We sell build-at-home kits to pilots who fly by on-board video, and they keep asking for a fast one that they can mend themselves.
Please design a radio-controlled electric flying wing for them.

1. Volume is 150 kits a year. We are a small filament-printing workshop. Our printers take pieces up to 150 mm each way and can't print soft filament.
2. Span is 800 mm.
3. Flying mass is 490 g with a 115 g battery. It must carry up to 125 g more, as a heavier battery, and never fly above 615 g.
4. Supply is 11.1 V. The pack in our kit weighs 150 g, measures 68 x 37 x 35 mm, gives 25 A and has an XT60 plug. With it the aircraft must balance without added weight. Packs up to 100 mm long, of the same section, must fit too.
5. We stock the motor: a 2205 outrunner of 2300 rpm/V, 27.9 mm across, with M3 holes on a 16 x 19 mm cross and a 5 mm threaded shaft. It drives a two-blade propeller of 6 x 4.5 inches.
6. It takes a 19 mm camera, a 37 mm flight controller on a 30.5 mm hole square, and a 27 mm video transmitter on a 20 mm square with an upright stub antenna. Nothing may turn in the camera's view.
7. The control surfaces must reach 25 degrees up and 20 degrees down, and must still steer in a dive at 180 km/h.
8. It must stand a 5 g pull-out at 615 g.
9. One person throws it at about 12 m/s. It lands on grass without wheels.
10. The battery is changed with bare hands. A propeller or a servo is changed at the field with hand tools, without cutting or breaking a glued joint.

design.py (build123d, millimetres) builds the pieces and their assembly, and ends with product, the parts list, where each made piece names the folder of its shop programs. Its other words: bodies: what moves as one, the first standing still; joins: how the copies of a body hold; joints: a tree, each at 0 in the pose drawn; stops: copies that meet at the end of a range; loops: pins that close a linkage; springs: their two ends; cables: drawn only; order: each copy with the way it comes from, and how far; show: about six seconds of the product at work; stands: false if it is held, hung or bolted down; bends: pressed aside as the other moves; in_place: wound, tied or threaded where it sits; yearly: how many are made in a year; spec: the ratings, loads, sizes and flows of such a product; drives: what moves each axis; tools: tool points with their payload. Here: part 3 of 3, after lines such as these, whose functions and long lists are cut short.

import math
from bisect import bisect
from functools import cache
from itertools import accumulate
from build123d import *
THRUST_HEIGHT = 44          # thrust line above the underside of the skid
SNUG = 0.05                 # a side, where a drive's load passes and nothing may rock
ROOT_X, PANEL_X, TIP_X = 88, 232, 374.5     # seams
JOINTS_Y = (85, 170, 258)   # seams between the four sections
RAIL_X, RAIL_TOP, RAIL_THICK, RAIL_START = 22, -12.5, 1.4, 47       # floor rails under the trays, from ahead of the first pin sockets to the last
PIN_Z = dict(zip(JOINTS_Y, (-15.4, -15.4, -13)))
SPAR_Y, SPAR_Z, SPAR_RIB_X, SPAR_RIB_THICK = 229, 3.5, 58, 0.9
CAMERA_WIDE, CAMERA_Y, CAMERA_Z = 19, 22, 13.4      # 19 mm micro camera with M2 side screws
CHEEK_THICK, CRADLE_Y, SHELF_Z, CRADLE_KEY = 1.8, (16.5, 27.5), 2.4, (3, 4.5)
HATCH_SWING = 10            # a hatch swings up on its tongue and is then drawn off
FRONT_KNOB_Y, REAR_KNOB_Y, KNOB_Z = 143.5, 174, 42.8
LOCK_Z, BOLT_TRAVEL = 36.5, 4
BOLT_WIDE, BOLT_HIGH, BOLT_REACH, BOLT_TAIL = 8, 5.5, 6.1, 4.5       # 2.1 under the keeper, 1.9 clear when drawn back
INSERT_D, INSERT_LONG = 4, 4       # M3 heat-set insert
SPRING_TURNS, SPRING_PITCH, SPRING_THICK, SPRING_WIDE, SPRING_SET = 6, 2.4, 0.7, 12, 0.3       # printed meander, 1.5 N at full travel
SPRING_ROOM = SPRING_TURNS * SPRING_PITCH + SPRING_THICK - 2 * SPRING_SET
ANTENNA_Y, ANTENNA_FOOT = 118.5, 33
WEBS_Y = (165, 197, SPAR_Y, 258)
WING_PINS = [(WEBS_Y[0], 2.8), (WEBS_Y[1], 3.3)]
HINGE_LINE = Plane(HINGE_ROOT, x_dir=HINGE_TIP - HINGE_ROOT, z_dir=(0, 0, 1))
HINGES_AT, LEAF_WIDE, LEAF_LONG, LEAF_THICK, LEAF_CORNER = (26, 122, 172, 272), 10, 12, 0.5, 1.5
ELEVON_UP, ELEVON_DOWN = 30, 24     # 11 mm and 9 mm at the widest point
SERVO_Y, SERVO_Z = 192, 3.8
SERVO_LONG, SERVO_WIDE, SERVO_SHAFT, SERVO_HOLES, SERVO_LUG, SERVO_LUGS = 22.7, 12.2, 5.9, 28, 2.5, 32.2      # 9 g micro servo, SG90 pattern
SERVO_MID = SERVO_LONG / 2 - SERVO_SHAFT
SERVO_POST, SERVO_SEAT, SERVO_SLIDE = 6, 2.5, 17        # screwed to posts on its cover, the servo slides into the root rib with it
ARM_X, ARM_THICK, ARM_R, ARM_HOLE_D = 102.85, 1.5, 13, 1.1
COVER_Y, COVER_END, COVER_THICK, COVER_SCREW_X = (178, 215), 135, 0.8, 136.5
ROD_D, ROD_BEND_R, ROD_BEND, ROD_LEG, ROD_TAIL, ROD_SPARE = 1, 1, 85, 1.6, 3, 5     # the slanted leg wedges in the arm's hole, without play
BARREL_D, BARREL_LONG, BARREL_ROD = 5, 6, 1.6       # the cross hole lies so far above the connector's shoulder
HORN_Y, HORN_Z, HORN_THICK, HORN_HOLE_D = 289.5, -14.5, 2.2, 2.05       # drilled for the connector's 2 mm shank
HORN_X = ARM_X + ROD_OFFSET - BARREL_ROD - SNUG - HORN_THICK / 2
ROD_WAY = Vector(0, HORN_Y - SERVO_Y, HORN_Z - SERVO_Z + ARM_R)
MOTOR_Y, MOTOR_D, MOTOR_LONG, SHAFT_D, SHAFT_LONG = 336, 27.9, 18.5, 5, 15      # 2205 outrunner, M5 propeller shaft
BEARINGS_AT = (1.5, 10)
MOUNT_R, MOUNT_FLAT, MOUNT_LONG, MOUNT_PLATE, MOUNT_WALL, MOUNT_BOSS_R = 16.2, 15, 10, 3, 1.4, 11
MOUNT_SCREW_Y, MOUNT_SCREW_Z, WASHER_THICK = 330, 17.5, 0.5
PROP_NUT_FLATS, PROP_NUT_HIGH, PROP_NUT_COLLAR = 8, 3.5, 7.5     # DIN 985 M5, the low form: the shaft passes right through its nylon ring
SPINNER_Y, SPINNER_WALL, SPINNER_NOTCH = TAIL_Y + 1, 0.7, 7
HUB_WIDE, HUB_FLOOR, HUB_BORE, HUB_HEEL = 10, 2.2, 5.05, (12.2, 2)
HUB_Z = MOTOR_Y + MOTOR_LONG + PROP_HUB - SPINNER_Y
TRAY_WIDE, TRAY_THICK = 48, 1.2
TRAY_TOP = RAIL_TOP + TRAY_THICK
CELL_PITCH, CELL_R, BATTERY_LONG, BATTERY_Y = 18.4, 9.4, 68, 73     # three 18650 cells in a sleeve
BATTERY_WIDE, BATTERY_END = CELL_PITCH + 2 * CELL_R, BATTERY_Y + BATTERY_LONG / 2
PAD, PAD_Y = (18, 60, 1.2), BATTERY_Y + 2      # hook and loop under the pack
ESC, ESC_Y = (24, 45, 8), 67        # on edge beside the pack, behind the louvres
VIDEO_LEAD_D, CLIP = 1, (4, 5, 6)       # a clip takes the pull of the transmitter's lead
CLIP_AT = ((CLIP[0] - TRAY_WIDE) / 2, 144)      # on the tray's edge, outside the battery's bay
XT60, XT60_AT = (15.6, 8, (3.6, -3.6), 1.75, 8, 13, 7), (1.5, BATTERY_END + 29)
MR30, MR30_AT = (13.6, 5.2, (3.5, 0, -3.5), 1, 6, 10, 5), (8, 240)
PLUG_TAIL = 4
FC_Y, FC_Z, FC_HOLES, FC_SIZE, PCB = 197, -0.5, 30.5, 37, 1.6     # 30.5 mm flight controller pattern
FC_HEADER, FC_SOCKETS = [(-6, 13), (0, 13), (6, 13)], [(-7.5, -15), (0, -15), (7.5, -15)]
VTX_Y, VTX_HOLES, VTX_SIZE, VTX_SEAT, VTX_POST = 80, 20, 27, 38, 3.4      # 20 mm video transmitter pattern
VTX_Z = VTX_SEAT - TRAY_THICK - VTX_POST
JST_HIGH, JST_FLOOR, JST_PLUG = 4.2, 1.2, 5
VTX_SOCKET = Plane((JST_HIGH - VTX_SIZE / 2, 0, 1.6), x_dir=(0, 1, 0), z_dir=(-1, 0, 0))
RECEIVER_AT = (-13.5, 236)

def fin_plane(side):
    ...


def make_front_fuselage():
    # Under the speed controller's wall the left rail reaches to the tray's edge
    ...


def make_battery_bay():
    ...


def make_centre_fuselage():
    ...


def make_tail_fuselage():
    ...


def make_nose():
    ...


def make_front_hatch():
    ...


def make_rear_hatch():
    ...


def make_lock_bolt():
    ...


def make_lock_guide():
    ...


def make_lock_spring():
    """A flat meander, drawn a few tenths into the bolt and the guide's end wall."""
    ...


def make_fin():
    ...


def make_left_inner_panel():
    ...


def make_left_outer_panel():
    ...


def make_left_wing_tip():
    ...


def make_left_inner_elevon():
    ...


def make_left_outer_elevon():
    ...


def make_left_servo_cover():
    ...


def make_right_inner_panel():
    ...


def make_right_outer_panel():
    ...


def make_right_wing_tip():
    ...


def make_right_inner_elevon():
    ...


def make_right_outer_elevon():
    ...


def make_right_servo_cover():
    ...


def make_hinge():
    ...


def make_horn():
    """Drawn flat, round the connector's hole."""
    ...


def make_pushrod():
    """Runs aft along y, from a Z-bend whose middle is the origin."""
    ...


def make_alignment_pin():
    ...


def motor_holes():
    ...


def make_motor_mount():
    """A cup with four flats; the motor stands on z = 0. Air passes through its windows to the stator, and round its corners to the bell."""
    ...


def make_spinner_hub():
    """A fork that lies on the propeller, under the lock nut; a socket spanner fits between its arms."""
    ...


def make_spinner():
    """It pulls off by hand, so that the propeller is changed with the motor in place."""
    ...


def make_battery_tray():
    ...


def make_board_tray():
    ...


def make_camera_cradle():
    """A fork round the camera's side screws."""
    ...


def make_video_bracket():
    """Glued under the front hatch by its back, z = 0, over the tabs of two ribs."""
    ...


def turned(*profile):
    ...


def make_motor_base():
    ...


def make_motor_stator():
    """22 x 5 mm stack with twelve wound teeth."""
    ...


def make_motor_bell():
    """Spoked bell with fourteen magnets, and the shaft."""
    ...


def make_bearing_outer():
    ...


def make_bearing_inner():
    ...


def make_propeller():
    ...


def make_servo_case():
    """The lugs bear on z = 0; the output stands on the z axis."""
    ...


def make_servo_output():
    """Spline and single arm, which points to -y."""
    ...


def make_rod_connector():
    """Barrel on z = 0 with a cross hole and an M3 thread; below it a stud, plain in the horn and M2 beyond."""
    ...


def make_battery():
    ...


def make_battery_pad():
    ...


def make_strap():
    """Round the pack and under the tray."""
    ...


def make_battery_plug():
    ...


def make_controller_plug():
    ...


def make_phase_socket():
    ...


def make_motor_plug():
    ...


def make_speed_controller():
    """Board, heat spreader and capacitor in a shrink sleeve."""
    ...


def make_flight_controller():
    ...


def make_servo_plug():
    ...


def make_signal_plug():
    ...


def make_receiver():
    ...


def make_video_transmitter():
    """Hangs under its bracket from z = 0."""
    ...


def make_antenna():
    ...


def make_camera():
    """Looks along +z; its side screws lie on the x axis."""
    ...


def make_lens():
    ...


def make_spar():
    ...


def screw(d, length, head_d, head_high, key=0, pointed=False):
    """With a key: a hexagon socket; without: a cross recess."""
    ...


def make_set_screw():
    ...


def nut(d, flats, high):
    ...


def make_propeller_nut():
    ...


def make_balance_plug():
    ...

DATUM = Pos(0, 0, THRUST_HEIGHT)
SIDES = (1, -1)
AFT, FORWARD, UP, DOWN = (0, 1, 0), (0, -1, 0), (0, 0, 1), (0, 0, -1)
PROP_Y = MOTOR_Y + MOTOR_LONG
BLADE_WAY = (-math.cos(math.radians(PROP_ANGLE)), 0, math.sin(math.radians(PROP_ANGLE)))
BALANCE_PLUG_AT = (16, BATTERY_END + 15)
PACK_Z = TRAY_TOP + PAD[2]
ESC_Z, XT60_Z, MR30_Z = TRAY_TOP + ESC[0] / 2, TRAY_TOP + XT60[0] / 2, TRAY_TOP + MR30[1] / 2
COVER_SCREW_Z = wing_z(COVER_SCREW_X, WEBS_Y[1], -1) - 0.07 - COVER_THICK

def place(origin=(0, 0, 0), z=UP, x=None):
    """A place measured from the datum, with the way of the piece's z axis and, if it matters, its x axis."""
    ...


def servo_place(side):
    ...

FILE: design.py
def connector_place(side, out):
    """On the axis of the horn's hole, so far outboard of the connector's shoulder."""
    return place((side * (HORN_X + HORN_THICK / 2 + SNUG + out), HORN_Y, HORN_Z), (side, 0, 0), ROD_WAY)


def rod_place(side):
    return place((side * ARM_X, SERVO_Y, SERVO_Z - ARM_R), tuple(Vector(side, 0, 0).cross(ROD_WAY)), (side, 0, 0))


def hinge_way(side):
    return (HINGE_LINE.x_dir.X, side * HINGE_LINE.x_dir.Y, 0)


def hinge_point(side, along):
    x, y, z = HINGE_LINE.from_local_coords((along, 0, 0))
    return (side * x, y, z)


def square(pitch, y):
    return [(sx * pitch / 2, y + sy * pitch / 2) for sy in SIDES for sx in SIDES]


LOCKS = [place((0, FRONT_KNOB_Y, LOCK_Z)), place((0, REAR_KNOB_Y, LOCK_Z), x=(-1, 0, 0))]
MOTOR = place((0, MOTOR_Y, 0), AFT)
CAMERA, TRANSMITTER = place((0, CAMERA_Y, CAMERA_Z), FORWARD), place((0, VTX_Y, VTX_Z))
SPINNER_PLACE = place((0, SPINNER_Y, 0), AFT, BLADE_WAY)
SIGNAL_SOCKETS = [*[place((x, FC_Y + y, FC_Z + PCB)) for x, y in FC_SOCKETS], TRANSMITTER * VTX_SOCKET.location]
SUPPLY_PLUGS, PHASE_PLUGS = place((*XT60_AT, XT60_Z), AFT, UP), place((*MR30_AT, MR30_Z))
BODY_PINS = [place((side * RAIL_X, y, PIN_Z[y]), AFT) for y in JOINTS_Y for side in SIDES]
WING_PIN_PLACES = [place((side * x, y, z), (1, 0, 0)) for side in SIDES
                   for x, spots in ((ROOT_X, WING_PINS[:1]), (PANEL_X, WING_PINS), (TIP_X, WING_PINS)) for y, z in spots]

if __name__ == "__main__":
    fin, hinge, horn, pin, pushrod = make_fin(), make_hinge(), make_horn(), make_alignment_pin(), make_pushrod()
    bolt, guide, spring = make_lock_bolt(), make_lock_guide(), make_lock_spring()
    servo_case, servo_output, connector = make_servo_case(), make_servo_output(), make_rod_connector()
    bearing_outer, bearing_inner = make_bearing_outer(), make_bearing_inner()
    servo_plug, signal_plug, set_screw, connector_nut = make_servo_plug(), make_signal_plug(), make_set_screw(), nut(2, 4, 1.6)
    short_tapping, tapping, long_tapping = [screw(2.2, length, 4.2, 1.8, pointed=True) for length in (6, 6.5, 8)]
    board_screw, camera_screw = screw(2.9, 9.5, 5.5, 2.4, pointed=True), screw(2, 4, 3.8, 2, key=1.5)
    washer = turned((1.6, 0), (3.5, 0), (3.5, WASHER_THICK), (1.6, WASHER_THICK))
    knob, motor_screw = screw(3, 10, 5.5, 3, key=2.5), screw(3, 6, 5.7, 1.65, key=2)
    insert = turned((1.5, 0), (INSERT_D / 2, 0), (INSERT_D / 2, -INSERT_LONG), (1.5, -INSERT_LONG))
    assembly = Compound(children=[
        DATUM * make_centre_fuselage(),  # Centre fuselage-1
        DATUM * make_battery_bay(),  # Battery bay-1
        DATUM * make_front_fuselage(),  # Front fuselage-1
        DATUM * make_tail_fuselage(),  # Tail fuselage-1
        DATUM * make_nose(),  # Nose-1
        *[DATUM * fin_plane(side).location * fin for side in SIDES],  # Fin
        place((0, SPAR_Y, SPAR_Z), (1, 0, 0)) * make_spar(),  # Spar-1
        *[spot * pin for spot in BODY_PINS + WING_PIN_PLACES],  # Alignment pin
        DATUM * make_left_inner_panel(),  # Left inner panel-1
        DATUM * make_left_outer_panel(),  # Left outer panel-1
        DATUM * make_left_wing_tip(),  # Left wing tip-1
        DATUM * make_left_inner_elevon(),  # Left inner elevon-1
        DATUM * make_left_outer_elevon(),  # Left outer elevon-1
        DATUM * make_left_servo_cover(),  # Left servo cover-1
        DATUM * make_right_inner_panel(),  # Right inner panel-1
        DATUM * make_right_outer_panel(),  # Right outer panel-1
        DATUM * make_right_wing_tip(),  # Right wing tip-1
        DATUM * make_right_inner_elevon(),  # Right inner elevon-1
        DATUM * make_right_outer_elevon(),  # Right outer elevon-1
        DATUM * make_right_servo_cover(),  # Right servo cover-1
        *[place(hinge_point(side, along), x=hinge_way(side)) * hinge for side in SIDES for along in HINGES_AT],  # Hinge
        *[place((side * HORN_X, HORN_Y, HORN_Z), (1, 0, 0)) * horn for side in SIDES],  # Horn
        *[servo_place(side) * servo_case for side in SIDES],  # Servo case
        *[servo_place(side) * Rot(0, 0, 90 - 90 * side) * servo_output for side in SIDES],  # Servo output
        *[servo_place(side) * Pos(SERVO_MID + end * SERVO_HOLES / 2, 0, 0) * Rot(180, 0, 0) * long_tapping for side in SIDES for end in SIDES],  # Servo screw
        *[place((side * COVER_SCREW_X, WEBS_Y[1], COVER_SCREW_Z), DOWN) * tapping for side in SIDES],  # Cover screw
        *[rod_place(side) * pushrod for side in SIDES],  # Pushrod
        *[connector_place(side, 0) * connector for side in SIDES],  # Rod connector
        *[connector_place(side, BARREL_ROD + ROD_D / 2 + 3) * set_screw for side in SIDES],  # Set screw
        *[connector_place(side, -HORN_THICK - 2 * SNUG - 1.6) * connector_nut for side in SIDES],  # Connector nut
        MOTOR * make_motor_mount(),  # Motor mount-1
        MOTOR * make_motor_base(),  # Motor base-1
        MOTOR * make_motor_stator(),  # Motor stator-1
        MOTOR * make_motor_bell(),  # Motor bell-1
        *[MOTOR * Pos(0, 0, z) * bearing_outer for z in BEARINGS_AT],  # Motor bearing outer ring
        *[MOTOR * Pos(0, 0, z) * bearing_inner for z in BEARINGS_AT],  # Motor bearing inner ring
        *[MOTOR * Pos(x, y, -MOUNT_PLATE - WASHER_THICK) * washer for x, y in motor_holes()],  # Motor washer
        *[MOTOR * Pos(x, y, -MOUNT_PLATE - WASHER_THICK) * Rot(180, 0, 0) * motor_screw for x, y in motor_holes()],  # Motor screw
        *[place((0, MOUNT_SCREW_Y, side * MOUNT_SCREW_Z), (0, 0, side)) * long_tapping for side in SIDES],  # Mount screw
        place((0, PROP_Y, 0), AFT, BLADE_WAY) * make_propeller(),  # Propeller-1
        SPINNER_PLACE * Pos(0, 0, HUB_Z + HUB_FLOOR) * Rot(0, 0, 30) * make_propeller_nut(),  # Propeller nut-1
        SPINNER_PLACE * make_spinner(),  # Spinner-1
        SPINNER_PLACE * Pos(0, 0, HUB_Z) * make_spinner_hub(),  # Spinner hub-1
        DATUM * make_front_hatch(),  # Front hatch-1
        DATUM * make_rear_hatch(),  # Rear hatch-1
        *[lock * guide for lock in LOCKS],  # Lock guide
        *[lock * bolt for lock in LOCKS],  # Lock bolt
        *[lock * Pos(0, SPRING_SET - BOLT_TAIL - SPRING_THICK / 2, -BOLT_HIGH - 0.2) * spring for lock in LOCKS],  # Lock spring
        *[lock * Pos(0, 0, -0.1) * insert for lock in LOCKS],  # Lock insert
        *[lock * Pos(0, 0, KNOB_Z - LOCK_Z) * knob for lock in LOCKS],  # Lock knob
        place((0, VTX_Y, VTX_SEAT)) * make_video_bracket(),  # Video bracket-1
        TRANSMITTER * make_video_transmitter(),  # Video transmitter-1
        *[place((x, y, VTX_Z - 1.2), DOWN) * short_tapping for x, y in square(VTX_HOLES, VTX_Y)],  # Transmitter screw
        place((0, ANTENNA_Y, ANTENNA_FOOT)) * make_antenna(),  # Antenna-1
        place((0, CAMERA_Y, CAMERA_Z)) * make_camera_cradle(),  # Camera cradle-1
        CAMERA * make_camera(),  # Camera-1
        CAMERA * make_lens(),  # Camera lens-1
        *[place((side * (CAMERA_WIDE / 2 + CHEEK_THICK), CAMERA_Y, CAMERA_Z), (side, 0, 0)) * camera_screw for side in SIDES],  # Camera screw
        place((0, 0, RAIL_TOP)) * make_battery_tray(),  # Battery tray-1
        place((0, PAD_Y, TRAY_TOP)) * make_battery_pad(),  # Battery pad-1
        place((0, BATTERY_Y, PACK_Z)) * make_battery(),  # Battery-1
        place((0, BATTERY_Y, PACK_Z)) * make_strap(),  # Battery strap-1
        SUPPLY_PLUGS * make_battery_plug(),  # Battery plug-1
        SUPPLY_PLUGS * make_controller_plug(),  # Controller plug-1
        PHASE_PLUGS * make_phase_socket(),  # Phase socket-1
        PHASE_PLUGS * make_motor_plug(),  # Motor plug-1
        place((*BALANCE_PLUG_AT, TRAY_TOP)) * make_balance_plug(),  # Balance plug-1
        place((0, 0, RAIL_TOP)) * make_board_tray(),  # Board tray-1
        place((TRAY_WIDE / 2, ESC_Y, ESC_Z), (1, 0, 0), UP) * make_speed_controller(),  # Speed controller-1
        place((0, FC_Y, FC_Z)) * make_flight_controller(),  # Flight controller-1
        *[place((x, y, FC_Z + PCB)) * board_screw for x, y in square(FC_HOLES, FC_Y)],  # Board screw
        place((*RECEIVER_AT, TRAY_TOP)) * make_receiver(),  # Receiver-1
        *[place((x, FC_Y + y, FC_Z + PCB + 2.5)) * servo_plug for x, y in FC_HEADER],  # Servo plug
        *[spot * Pos(0, 0, JST_FLOOR) * signal_plug for spot in SIGNAL_SOCKETS],  # Signal plug
    ])


def at(x, y, z):
    return [x, y, z + THRUST_HEIGHT]


def copies(name, *numbers):
    return [f"{name}-{n}" for n in numbers]


def printed(name, material, finish, **more):
    return {name: {"folder": name.lower().replace(" ", "_"), "material": material, "finish": finish, **more}}


def unit(name, material, finish, grams, **more):
    return {"bought": name, "material": material, "finish": finish, "grams": grams, **more}


def thread(male, d, pitch, start, end):
    return {"male": male, "d": d, "pitch": pitch, "from": list(start), "to": list(end)}


def put(names, way, travel):
    return {"put": [names] if isinstance(names, str) else names, "from": list(way), "travel": travel}


def lead(d, finish, leaves, points, arrives, bodies=()):
    """A cable through points; it leaves the first and reaches the last in the given directions."""
    runs = [(Vector(b) - Vector(a)).normalized() for a, b in zip(points, points[1:])]
    ways = [leaves, *[tuple((a + b).normalized()) for a, b in zip(runs, runs[1:])], arrives]
    on = ["airframe"] * (len(points) - len(bodies)) + list(bodies)
    return {"d": d, "finish": finish, "through": [[body, at(*p), list(way)] for body, p, way in zip(on, points, ways)]}


def turn(x, y, z, radius, start, end):
    """A cable's points on a level arc about (x, y), every 30 degrees."""
    return [(x + radius * math.cos(math.radians(a)), y + radius * math.sin(math.radians(a)), z) for a in range(start, end + (1 if end > start else -1), 30 if end > start else -30)]


def wing_side(n, side, name):
    """Bodies, joins, joints and steps of one wing; n counts its copies."""
    Name, out = name.capitalize(), (side, 0, 0)
    inner, outer, tip, flap_in, flap_out, cover = [f"{Name} {piece}-1" for piece in
                                                   ("inner panel", "outer panel", "wing tip", "inner elevon", "outer elevon", "servo cover")]
    leaves, pins = copies("Hinge", *range(4 * n - 3, 4 * n + 1)), copies("Alignment pin", *range(5 * n + 2, 5 * n + 7))
    horn, case, output, wire, barrel, grub, barrel_nut = [f"{piece}-{n}" for piece in
                                                          ("Horn", "Servo case", "Servo output", "Pushrod", "Rod connector", "Set screw", "Connector nut")]
    behind, along = [(side * way.X, way.Y, 0) for way in (HINGE_LINE.y_dir, HINGE_LINE.x_dir)]
    inward = (-side, 0, 0)
    glued = [(inner, "Centre fuselage-1"), (inner, "Battery bay-1"), (inner, "Tail fuselage-1"), (inner, "Spar-1"), (outer, inner), (tip, outer),
             (pins[0], "Battery bay-1"), (pins[0], inner), *[(p, q) for p in pins[1:3] for q in (inner, outer)], *[(p, q) for p in pins[3:] for q in (outer, tip)],
             *zip(leaves, (inner, inner, outer, outer)), *zip(leaves, (flap_in, flap_in, flap_out, flap_out)),
             (flap_out, flap_in), (horn, flap_in),
             (barrel_nut, barrel), (grub, barrel)]      # these two with thread locker
    return {
        "bodies": {f"{name} servo arm": [output], f"{name} elevon": [flap_in, flap_out, horn], f"{name} pushrod": [wire, barrel, grub, barrel_nut]},
        "joins": [[a, b, "glue"] for a, b in glued],
        "joints": [
            {"name": f"{name} servo", "type": "hinge", "on": "airframe", "moves": f"{name} servo arm", "at": at(side * ARM_X, SERVO_Y, SERVO_Z), "axis": [1, 0, 0], "range": [-30, 36.5]},
            {"name": f"{name} elevon", "type": "hinge", "on": "airframe", "moves": f"{name} elevon", "at": at(*hinge_point(side, HINGES_AT[0])), "axis": list(hinge_way(side)),
             "range": [-ELEVON_DOWN, ELEVON_UP], "flexes": leaves[0]},
            # Both rod ends are close-fitting pins; the wire itself twists and bows by the few degrees that the skew of the hinge line asks
            {"name": f"{name} rod", "type": "ball", "on": f"{name} elevon", "moves": f"{name} pushrod", "at": at(side * HORN_X, HORN_Y, HORN_Z), "axis": [1, 0, 0],
             "range": {"tilt": [-2, 2], "lean": [-2, 2], "turn": [-ELEVON_UP, ELEVON_DOWN]}}],
        "bends": [list(pair) for pair in zip(leaves[1:], (flap_in, flap_out, flap_out))],       # all four leaves flex alike as the hinge
        "loop": {"type": "ball", "between": [f"{name} pushrod", f"{name} servo arm"], "at": at(side * ARM_X, SERVO_Y, SERVO_Z - ARM_R), "axis": [1, 0, 0]},
        "drive": {"joint": f"{name} servo", "by": [case, output], "rated": 0.09, "peak": 0.17, "speed": 545},
        "steps": [
            put(pins[0], out, 12),
            {"group": f"{name} wing", "steps": [
                {"put": [inner]}, put(pins[1:3], out, 12), put(outer, out, 15), put(leaves, behind, 12),
                {"group": f"{name} flap", "steps": [{"put": [flap_in]}, put(flap_out, along, 15), put(horn, DOWN, 10)]},
                put(f"@{name} flap", behind, 15), put(pins[3:], out, 12), put(tip, out, 15)]},
            put(f"@{name} wing", out, 100),
            {"group": f"{name} servo unit", "steps": [{"put": [cover]}, put([case, output], inward, 25), put(copies("Servo screw", 2 * n - 1, 2 * n), inward, 25)]},
            {"put": [f"@{name} servo unit"], "path": [[side * SERVO_SLIDE, 0, 0], [0, 0, -25]]}, put(f"Cover screw-{n}", DOWN, 12),
            put(barrel, out, 12), put(barrel_nut, inward, 8),
            {"put": [wire], "in_place": "threaded"},        # the Z-bend is hooked through the arm and the wire sprung into the connector
            put(grub, out, 8)],
    }


def hatch_lock(n, name, pivot, way, draw):
    """Joints and steps of one hatch; way is where its bolt points, and draw the move that frees its tongue."""
    Name, knob_y = name.capitalize(), (FRONT_KNOB_Y, REAR_KNOB_Y)[n - 1]
    lid, guide, bolt, insert, spring, knob = f"{Name} hatch-1", *[f"Lock {piece}-{n}" for piece in ("guide", "bolt", "insert", "spring", "knob")]
    seat = lambda behind: at(0, knob_y - way * behind, LOCK_Z - BOLT_HIGH / 2)
    return {
        "joints": [
            # A hatch has no pin: it tips up on its tongue by this much, and is then drawn off and laid aside
            {"name": f"{name} hatch", "type": "hinge", "on": "airframe", "moves": f"{name} hatch", "at": at(*pivot), "axis": [way, 0, 0], "range": [0, HATCH_SWING],
             "after": {f"{name} bolt": BOLT_TRAVEL}, "holds_by": "hand"},
            {"name": f"{name} bolt", "type": "slide", "on": f"{name} hatch", "moves": f"{name} bolt", "at": seat(0), "axis": [0, -way, 0], "range": [0, BOLT_TRAVEL]}],
        "joins": [[guide, lid, "glue"], [insert, bolt, "press"], [knob, insert, "glue"]],       # the insert is melted in and the knob has thread locker
        "stops": [{"joint": f"{name} bolt", "at": end, "between": [knob, lid]} for end in (0, BOLT_TRAVEL)],
        "spring": {"copy": spring, "from": [f"{name} hatch", seat(BOLT_TAIL + SPRING_ROOM)], "to": [f"{name} bolt", seat(BOLT_TAIL)]},
        "steps": [{"put": [lid]}, {"group": f"{name} lock", "steps": [{"put": [bolt]}, put(insert, UP, 8), put(guide, DOWN, 12), put(spring, UP, 12)]},
                  put(f"@{name} lock", DOWN, 15), put(knob, UP, 15)],
        "shut": {"put": [f"@{name} lid"], "turn": {"at": at(*pivot), "axis": [way, 0, 0], "angle": HATCH_SWING}, "path": [draw, [0, 0, 30]]},
    }


WHITE, BLACK, RED = "white plastic", "black plastic", "#c81e1e plastic"
MOTOR_NAME = "brushless outrunner motor 2205 2300 KV 11.1 V 30 A"
SERVO_NAME = "9 g micro servo SG90 5 V 0.17 N m"
CAMERA_NAME = "FPV micro camera 19 mm 5 V 0.6 W"
LEFT, RIGHT = wing_side(1, 1, "left"), wing_side(2, -1, "right")
FRONT = hatch_lock(1, "front", (0, 8.6, 28), 1, [0, 3.5, 1.1])
REAR = hatch_lock(2, "rear", (0, JOINTS_Y[2], 31), -1, [0, -6, 1.2])
SECTIONS = ["Front fuselage-1", "Battery bay-1", "Centre fuselage-1", "Tail fuselage-1"]
PLUG_TOP, SOCKET_TOP = FC_Z + PCB + 16.5, FC_Z + PCB + JST_FLOOR + JST_PLUG
HEADER_Y, SOCKETS_Y = FC_Y + FC_HEADER[0][1], FC_Y + FC_SOCKETS[0][1]
ESC_FRONT, ESC_END = ESC_Y - ESC[1] / 2, ESC_Y + ESC[1] / 2
ESC_X, (SUPPLY_X, SUPPLY_Y), (PHASE_X, PHASE_Y) = TRAY_WIDE / 2 + 3.5, XT60_AT, MR30_AT
CLIP_Z, VTX_PLUG = TRAY_TOP + 2.5, VTX_SOCKET.from_local_coords((0, 0, JST_FLOOR + JST_PLUG)) + Vector(0, VTX_Y, VTX_Z)
POLES = [(XT60_Z + offset, colour) for offset, colour in zip(XT60[2], ("red rubber", "black rubber"))]

product = {
    "name": "FPV flying wing, 800 mm span",
    "yearly": 150,
    "pieces": {
        **{key: value for name in ("Front fuselage", "Battery bay", "Centre fuselage", "Tail fuselage", "Rear hatch", "Spinner", "Alignment pin",
                                   *[f"{side} {piece}" for side in ("Left", "Right") for piece in
                                     ("inner panel", "outer panel", "wing tip", "inner elevon", "outer elevon", "servo cover")])
           for key, value in printed(name, "PLA", WHITE).items()},
        **printed("Nose", "PLA", BLACK), **printed("Front hatch", "PLA", BLACK), **printed("Fin", "PLA", BLACK),
        **printed("Horn", "PETG", RED), **printed("Motor mount", "PETG", RED), **printed("Battery tray", "PETG", RED),
        **printed("Board tray", "PETG", RED), **printed("Video bracket", "PETG", RED), **printed("Lock guide", "PETG", RED),
        **printed("Spinner hub", "PETG", BLACK), **printed("Camera cradle", "PETG", BLACK), **printed("Lock bolt", "PETG", RED), **printed("Lock spring", "PETG", RED, flexible=True),
        "Hinge": {"folder": "hinge", "material": "rubber", "finish": "black rubber"},
        "Pushrod": {"folder": "pushrod", "material": "stainless steel 304", "finish": "stainless steel"},       # hard-drawn wire
        "Spar": unit("pultruded carbon rod 5 x 350", "carbon fibre", BLACK, 11),
        "Motor base": unit(MOTOR_NAME, "aluminium", "black paint", 5, threads=[thread(False, 3, 0.5, (x, y, 0), (x, y, 3.5)) for x, y in motor_holes()]),
        "Motor stator": unit(MOTOR_NAME, "copper", "copper", 11),
        "Motor bell": unit(MOTOR_NAME, "steel", "black paint", 11, threads=[thread(True, 5, 0.8, (0, 0, MOTOR_LONG + SHAFT_LONG), (0, 0, MOTOR_LONG + 5))]),
        "Motor bearing outer ring": unit(MOTOR_NAME, "steel", "steel", 0.3),
        "Motor bearing inner ring": unit(MOTOR_NAME, "steel", "steel", 0.1),
        "Propeller": unit("two-blade propeller 6 x 4.5 in, 5 mm bore", "PA6-GF30", BLACK, 4),
        "Servo case": unit(SERVO_NAME, "ABS", "#1f45b5 plastic", 8.3),
        "Servo output": unit(SERVO_NAME, "acetal (POM)", WHITE, 0.7),
        "Rod connector": unit("pushrod connector 1.3 mm, M2 stud", "brass", "nickel", 0.8,
                              threads=[thread(True, 2, 0.4, (0, 0, -5.4), (0, 0, -HORN_THICK)), thread(False, 3, 0.5, (0, 0, BARREL_LONG), (0, 0, BARREL_ROD))]),
        "Battery": unit("Li-ion pack 3S 18650 11.1 V 2800 mAh 25 A", "lithium-ion cells", "#3a3f47 plastic", 150),
        "Battery pad": unit("self-adhesive hook-and-loop tape 18 x 60", "fabric", "black fabric", 0.8),
        "Battery strap": unit("hook-and-loop battery strap 16 x 200", "fabric", "black fabric", 2),
        "Battery plug": unit("XT60 plug, female, 60 A", "PA6", "#f0c419 plastic", 3.5),
        "Controller plug": unit("XT60 plug, male, 60 A", "PA6", "#f0c419 plastic", 3.5),
        "Phase socket": unit("MR30 plug, female, 3 pins, 30 A", "PA6", "#f0c419 plastic", 1),
        "Motor plug": unit("MR30 plug, male, 3 pins, 30 A", "PA6", "#f0c419 plastic", 1),
        "Balance plug": unit("JST-XH balance plug, 4 pins", "PA6", WHITE, 0.4),
        "Speed controller": unit("brushless speed controller 3-4S 30 A with 5 V 2 A regulator, low-voltage and overheat cut-off", "FR4", "#202a44 plastic", 25),
        "Flight controller": unit("flight controller board 30.5 mm, 5 V 1 W, with gyro, accelerometer and barometer", "FR4", "#14532d plastic", 7),
        "Receiver": unit("radio receiver board 2.4 GHz 5 V 0.3 W with ceramic aerial", "FR4", "#14532d plastic", 1),
        "Video transmitter": unit("video transmitter board 5.8 GHz 400 mW, 11.1 V 2.5 W", "FR4", "#30343a plastic", 5),
        "Antenna": unit("stub antenna 5.8 GHz with U.FL lead", "ABS", "#333333 plastic", 3),
        "Camera": unit(CAMERA_NAME, "ABS", "#2a2a2a plastic", 6, threads=[thread(False, 2, 0.4, (side * CAMERA_WIDE / 2, 0, 0), (side * 6, 0, 0)) for side in SIDES]),
        "Camera lens": unit(CAMERA_NAME, "glass", "#56606b plastic", 0.5),
        "Servo plug": unit("JR servo plug, 3 pins", "PA6", BLACK, 0.4),
        "Signal plug": unit("JST-SH plug, 4 pins", "PA6", WHITE, 0.1),
        "Lock knob": {"bought": "ISO4762 M3x10", "finish": "blackened steel"},
        "Lock insert": {"bought": "INSERT M3x4"},
        "Motor screw": {"bought": "ISO7380 M3x6"},

        "Motor washer": {"bought": "ISO7089 M3"},
        "Camera screw": {"bought": "ISO4762 M2x4"},     # an L-key reaches it through the front hatch
        "Servo screw": {"bought": "TAPPING 2.2x8"},
        "Cover screw": {"bought": "TAPPING 2.2x6.5", "finish": "blackened steel"},
        "Mount screw": {"bought": "TAPPING 2.2x8", "finish": "blackened steel"},
        "Transmitter screw": {"bought": "TAPPING 2.2x6"},       # its point stays clear of the hatch's skin
        "Board screw": {"bought": "TAPPING 2.9x9.5"},
        "Set screw": {"bought": "ISO4026 M3x3", "finish": "blackened steel"},
        "Connector nut": {"bought": "ISO4032 M2"},
        "Propeller nut": unit("low hexagon lock nut DIN 985 M5 with nylon ring", "steel", "zinc steel", 1.2, threads=[thread(False, SHAFT_D, 0.8, (0, 0, 0), (0, 0, PROP_NUT_HIGH))]),
    },
    "bodies": {
        "airframe": SECTIONS,
        "propeller": ["Motor bell-1", *copies("Motor bearing inner ring", 1, 2), "Propeller-1", "Propeller nut-1", "Spinner-1", "Spinner hub-1"],
        **LEFT["bodies"], **RIGHT["bodies"],
        "front hatch": ["Front hatch-1", "Lock guide-1", "Lock spring-1", "Video bracket-1", "Video transmitter-1", *copies("Transmitter screw", 1, 2, 3, 4), "Antenna-1", "Signal plug-4"],
        "front bolt": ["Lock bolt-1", "Lock insert-1", "Lock knob-1"],
        "rear hatch": ["Rear hatch-1", "Lock guide-2", "Lock spring-2"],
        "rear bolt": ["Lock bolt-2", "Lock insert-2", "Lock knob-2"],
    },
    "joins": [
        *[[a, b, "glue"] for a, b in zip(SECTIONS, SECTIONS[1:])],
        *[[f"Alignment pin-{k + 1}", section, "glue"] for k in range(6) for section in SECTIONS[k // 2:k // 2 + 2]],
        ["Nose-1", SECTIONS[0], "glue"], ["Camera cradle-1", "Nose-1", "glue"], ["Spar-1", SECTIONS[2], "glue"],
        *[[fin, section, "glue"] for fin in copies("Fin", 1, 2) for section in SECTIONS[2:]],
        *[["Battery tray-1", section, "glue"] for section in SECTIONS[:2]], ["Board tray-1", SECTIONS[2], "glue"],
        ["Speed controller-1", "Battery tray-1", "glue"], ["Receiver-1", "Board tray-1", "glue"],     # on double-sided tape
        ["Battery pad-1", "Battery tray-1", "glue"], ["Battery pad-1", "Battery-1", "glue"],      # the hook half sticks to the tray, the loop half to the pack
        ["Battery strap-1", "Battery-1", "tie"], ["Battery strap-1", "Battery tray-1", "tie"],      # closed by hook and loop
        *[[screw_copy, "Motor base-1", "glue"] for screw_copy in copies("Motor screw", 1, 2, 3, 4)],      # thread locker
        # Plugs hold by their sprung contacts
        ["Battery plug-1", "Controller plug-1", "press"], ["Phase socket-1", "Motor plug-1", "press"],
        *[[plug, "Flight controller-1", "press"] for plug in copies("Servo plug", 1, 2, 3) + copies("Signal plug", 1, 2, 3)],
        ["Signal plug-4", "Video transmitter-1", "press"],
        ["Spinner-1", "Spinner hub-1", "snap"],
        ["Video bracket-1", "Front hatch-1", "glue"], ["Antenna-1", "Front hatch-1", "glue"],
        *LEFT["joins"], *RIGHT["joins"], *FRONT["joins"], *REAR["joins"],
    ],
    "joints": [
        {"name": "propeller", "type": "hinge", "on": "airframe", "moves": "propeller", "at": at(0, PROP_Y, 0), "axis": list(AFT)},
        *LEFT["joints"], *RIGHT["joints"], *FRONT["joints"], *REAR["joints"],
    ],
    "loops": [LEFT["loop"], RIGHT["loop"]],
    "bends": LEFT["bends"] + RIGHT["bends"],
    "stops": FRONT["stops"] + REAR["stops"],
    "springs": [FRONT["spring"], REAR["spring"]],
    "drives": [{"joint": "propeller", "by": ["Motor stator-1", "Motor bell-1"], "rated": 0.08, "peak": 0.12, "speed": 25500 * 6}, LEFT["drive"], RIGHT["drive"]],
    # A heavier pack is set further aft, so that what it adds bears on the balance line.
    "tools": [{"on": "Battery tray-1", "at": at(0, WEBS_Y[0], TRAY_TOP), "payload_kg": 0.125}],
    "stands": False,        # it has no undercarriage: it is thrown by hand with the motor off, and the motor is stopped before it lands on its skid
    # 11.1 V, 25 A (about 19 A at full throttle): battery, XT60 plugs, speed controller; its three phase wires feed the motor through the MR30 plugs
    # and sense its back-EMF. As on such aircraft the pack has no fuse: the speed controller cuts off at low voltage and when too hot.
    # 11.1 V, 0.3 A: from the speed controller's input pads to the flight controller, which reads its voltage and passes it to the video transmitter.
    # 5 V, 2 A: from the speed controller's regulator, by its throttle lead, to the flight controller's header: both servos (0.7 A each at stall), receiver, camera.
    # Signals: receiver to flight controller; from it pulses to the speed controller and the servos, which close their loops on their own potentiometers;
    # video from the camera through the flight controller to the transmitter, and by coax to the antenna.
    # Start: the flight controller holds the motor off until 0.5 s after it feels the throw begin.
    # Stop: the arming switch on the radio, or loss of its signal, cuts the motor; pulling the XT60 isolates everything.
    "cables": [
        *[lead(2.8, colour, AFT, [(-14.5, BATTERY_END, z), *turn(SUPPLY_X - XT60[4] - PLUG_TAIL, SUPPLY_Y - 10, z, 10, 180, 90)], (1, 0, 0)) for z, colour in POLES],
        *[lead(2.8, colour, (1, 0, 0), [*turn(SUPPLY_X + XT60[5] + PLUG_TAIL, SUPPLY_Y - 12, z, 12, 90, 0), (30, 112, z), (ESC_X, ESC_END, z)], FORWARD) for z, colour in POLES],
        lead(1.2, "white rubber", AFT, [(BALANCE_PLUG_AT[0] - 2, BATTERY_END, PACK_Z + 3), (BALANCE_PLUG_AT[0], BALANCE_PLUG_AT[1] - 3.75, TRAY_TOP + 2)], AFT),
        *[lead(2, "black rubber", FORWARD, [*turn(ESC_X + 9, ESC_FRONT, 2 + 3 * k, 9, 180, 360), (46, 56, 2 + 3 * k),
                                            (42, 130, 3 * k), (24 + 3 * k, 156, 1.5 * k - 5), (4 + 3 * k, 180, -7.5), (4 + 3 * k, 213, -8),
                                            (PHASE_X + MR30[2][0] * k, PHASE_Y - MR30[4] - PLUG_TAIL, MR30_Z)], AFT) for k in (-1, 0, 1)],
        *[lead(2, "black rubber", AFT, [(PHASE_X + MR30[2][0] * k, PHASE_Y + MR30[5] + PLUG_TAIL, MR30_Z), (PHASE_X + 3 * k, 268, -7), (-9 + 3 * k, 286, -2),
                                        (-2 + 3 * k, 303, 2), (9.5 + 2.4 * k, 317, 0), (10.3 + 2.1 * k, MOTOR_Y - MOUNT_LONG, 0), (10.3 + 2.1 * k, MOTOR_Y + 3.5, 0)], AFT)
          for k in (-1, 0, 1)],     # with slack to draw the motor out of the tail
        *[lead(0.8, colour, AFT, [(ESC_X, ESC_END, z), (22, 135, z + 1), (z, 165, 3), (z, FC_Y - FC_SIZE / 2, FC_Z + PCB / 2)], AFT) for z, colour in ((8, "red rubber"), (5.5, "black rubber"))],
        lead(1.2, "orange rubber", AFT, [(ESC_X, ESC_END, 10.5), (30, 130, 12), (24, 172, 16), (10, 196, 25), (2.5, 205, 26), (0, HEADER_Y, PLUG_TOP)], DOWN),
        *[lead(1.2, "orange rubber", FORWARD, [(side * 74.5, SERVO_Y - SERVO_SHAFT, SERVO_Z), (side * 67, 179, 4), (side * 45, 186, 9), (side * 22, 203, 22),
                                               (side * 12.5, 208.5, 25), (side * 6, HEADER_Y, PLUG_TOP)], DOWN) for side in SIDES],
        lead(1, "grey rubber", UP, [(-7.5, SOCKETS_Y, SOCKET_TOP), (-13, 184, 13), (-23, 195, 6), (-23, 211, -2), (-16.5, 224, -3.5), (RECEIVER_AT[0], RECEIVER_AT[1] - 7, TRAY_TOP + 1.2)], DOWN),
        lead(1, "yellow rubber", AFT, [(-7, CAMERA_Y + 9, CAMERA_Z + 5), (-13, 38, 19), (-26, 62, 16), (-26, 128, 11), (-5, 168, 15), (-1, 176.5, 13.5), (0, SOCKETS_Y, SOCKET_TOP)], DOWN),
        # The transmitter's lead is 290 long and has a plug at each end. From its clip it lies in a loop beside the pack, so the hatch can be laid on the wing.
        lead(VIDEO_LEAD_D, "grey rubber", UP,
             [(7.5, SOCKETS_Y, SOCKET_TOP), (4, 178, 13), (-6, 173, 7), (-18, 164, -4), *[(CLIP_AT[0], CLIP_AT[1] + y, CLIP_Z) for y in (7, 3, -3, -7)], (-29, 126, -6.5), (-38, 108, -6),
              (-40, 74, -6), (-40, 66, 2), (-40, 74, 10), (-39, 122, 9), (-36, 130, 16), (-32, 122, 22), (-30, 96, 24), (-24, 82.5, 32.5), tuple(VTX_PLUG)], (1, 0, 0),
             ["front hatch"] * 2),
        lead(1.1, "black rubber", AFT, [(0, VTX_Y + 12.2, VTX_Z - 2.3), (0, 104, 29), (0, 113.5, 27.8), (0, ANTENNA_Y, ANTENNA_FOOT)], UP, ["front hatch"] * 4),
    ],
    "order": [
        {"put": [SECTIONS[2]]}, put("Board tray-1", UP, 70), put("Receiver-1", UP, 60),
        put("Flight controller-1", UP, 50), put(copies("Board screw", 1, 2, 3, 4), UP, 50),
        put(copies("Alignment pin", 3, 4), FORWARD, 12), put(SECTIONS[1], FORWARD, 15),
        {"put": ["Battery tray-1"], "path": [[0, 0, 2], [0, -90, 0]]},      # with the open strap already through its slots
        put("Battery pad-1", UP, 60), put(copies("Alignment pin", 1, 2), FORWARD, 12), put(SECTIONS[0], FORWARD, 45),
        {"group": "camera", "steps": [{"put": ["Camera cradle-1"]}, put(["Camera-1", "Camera lens-1"], UP, 20),
                                      put("Camera screw-1", (1, 0, 0), 6), put("Camera screw-2", (-1, 0, 0), 6)]},
        {"group": "nose", "steps": [{"put": ["Nose-1"]}, put("@camera", AFT, 40)]},
        put("@nose", FORWARD, 45), put("Speed controller-1", UP, 60),
        put(copies("Alignment pin", 5, 6), AFT, 12), put(SECTIONS[3], AFT, 15),
        *[put(f"Fin-{n}", tuple(fin_plane(side).y_dir), 15) for n, side in ((1, 1), (2, -1))],
        {"group": "motor", "steps": [
            {"put": ["Motor mount-1"]},
            put(["Motor base-1", "Motor stator-1", "Motor bell-1", *copies("Motor bearing outer ring", 1, 2), *copies("Motor bearing inner ring", 1, 2)], AFT, 10),
            put(copies("Motor washer", 1, 2, 3, 4), FORWARD, 15), put(copies("Motor screw", 1, 2, 3, 4), FORWARD, 15)]},
        put("@motor", AFT, 30), put("Mount screw-1", UP, 12), put("Mount screw-2", DOWN, 12),
        {"group": "phase plugs", "steps": [{"put": ["Motor plug-1"]}, put("Phase socket-1", FORWARD, 8)]}, put("@phase plugs", UP, 60),
        put("Spar-1", (1, 0, 0), 270), *LEFT["steps"], *RIGHT["steps"],
        put(copies("Servo plug", 1, 2, 3) + copies("Signal plug", 1, 2, 3), UP, 45),
        put(["Battery-1", "Balance plug-1"], UP, 60), {"put": ["Battery strap-1"], "in_place": "threaded"},
        {"group": "plugs", "steps": [{"put": ["Controller plug-1"]}, put("Battery plug-1", (-1, 0, 0), 10)]}, put("@plugs", UP, 60),
        {"group": "rear lid", "steps": REAR["steps"]}, REAR["shut"],
        {"group": "front lid", "steps": [*FRONT["steps"], put("Video bracket-1", DOWN, 15), put("Video transmitter-1", DOWN, 15),
                                         put(copies("Transmitter screw", 1, 2, 3, 4), DOWN, 12), put("Antenna-1", UP, 15), put("Signal plug-4", (-1, 0, 0), 6)]},
        FRONT["shut"],
        # The propeller goes on last, and is changed the same way: a socket spanner turns the nut while a thumb holds the bell through the air outlet.
        put("Propeller-1", AFT, 20), put("Spinner hub-1", AFT, 15), put("Propeller nut-1", AFT, 15), put("Spinner-1", AFT, 25),
    ],
    "show": [
        {"move": {"propeller": 720}, "seconds": 1},
        {"move": {"propeller": 1800, "left servo": 36, "right servo": 36}, "seconds": 1, "steady": True},
        {"move": {"propeller": 2880, "left servo": -29, "right servo": -29}, "seconds": 1, "steady": True},
        {"move": {"propeller": 3960, "left servo": 36, "right servo": -29}, "seconds": 1, "steady": True},
        {"move": {"propeller": 5040, "left servo": -29, "right servo": 36}, "seconds": 1, "steady": True},
        {"move": {"propeller": 6120, "left servo": 0, "right servo": 0}, "seconds": 1, "steady": True},
    ],
    "spec": {
        "size": [800, None, None], "grams": 490, "volts": 11.1,
        # An elevon's hinge moment at 180 km/h, against its servo's stall torque
        "work": [{"drive": f"{name} servo", "by": "motor", "out": f"{name} elevon", "travel": ELEVON_UP + ELEVON_DOWN, "newtons": 65, "rated": 170} for name in ("left", "right")],
    },
}
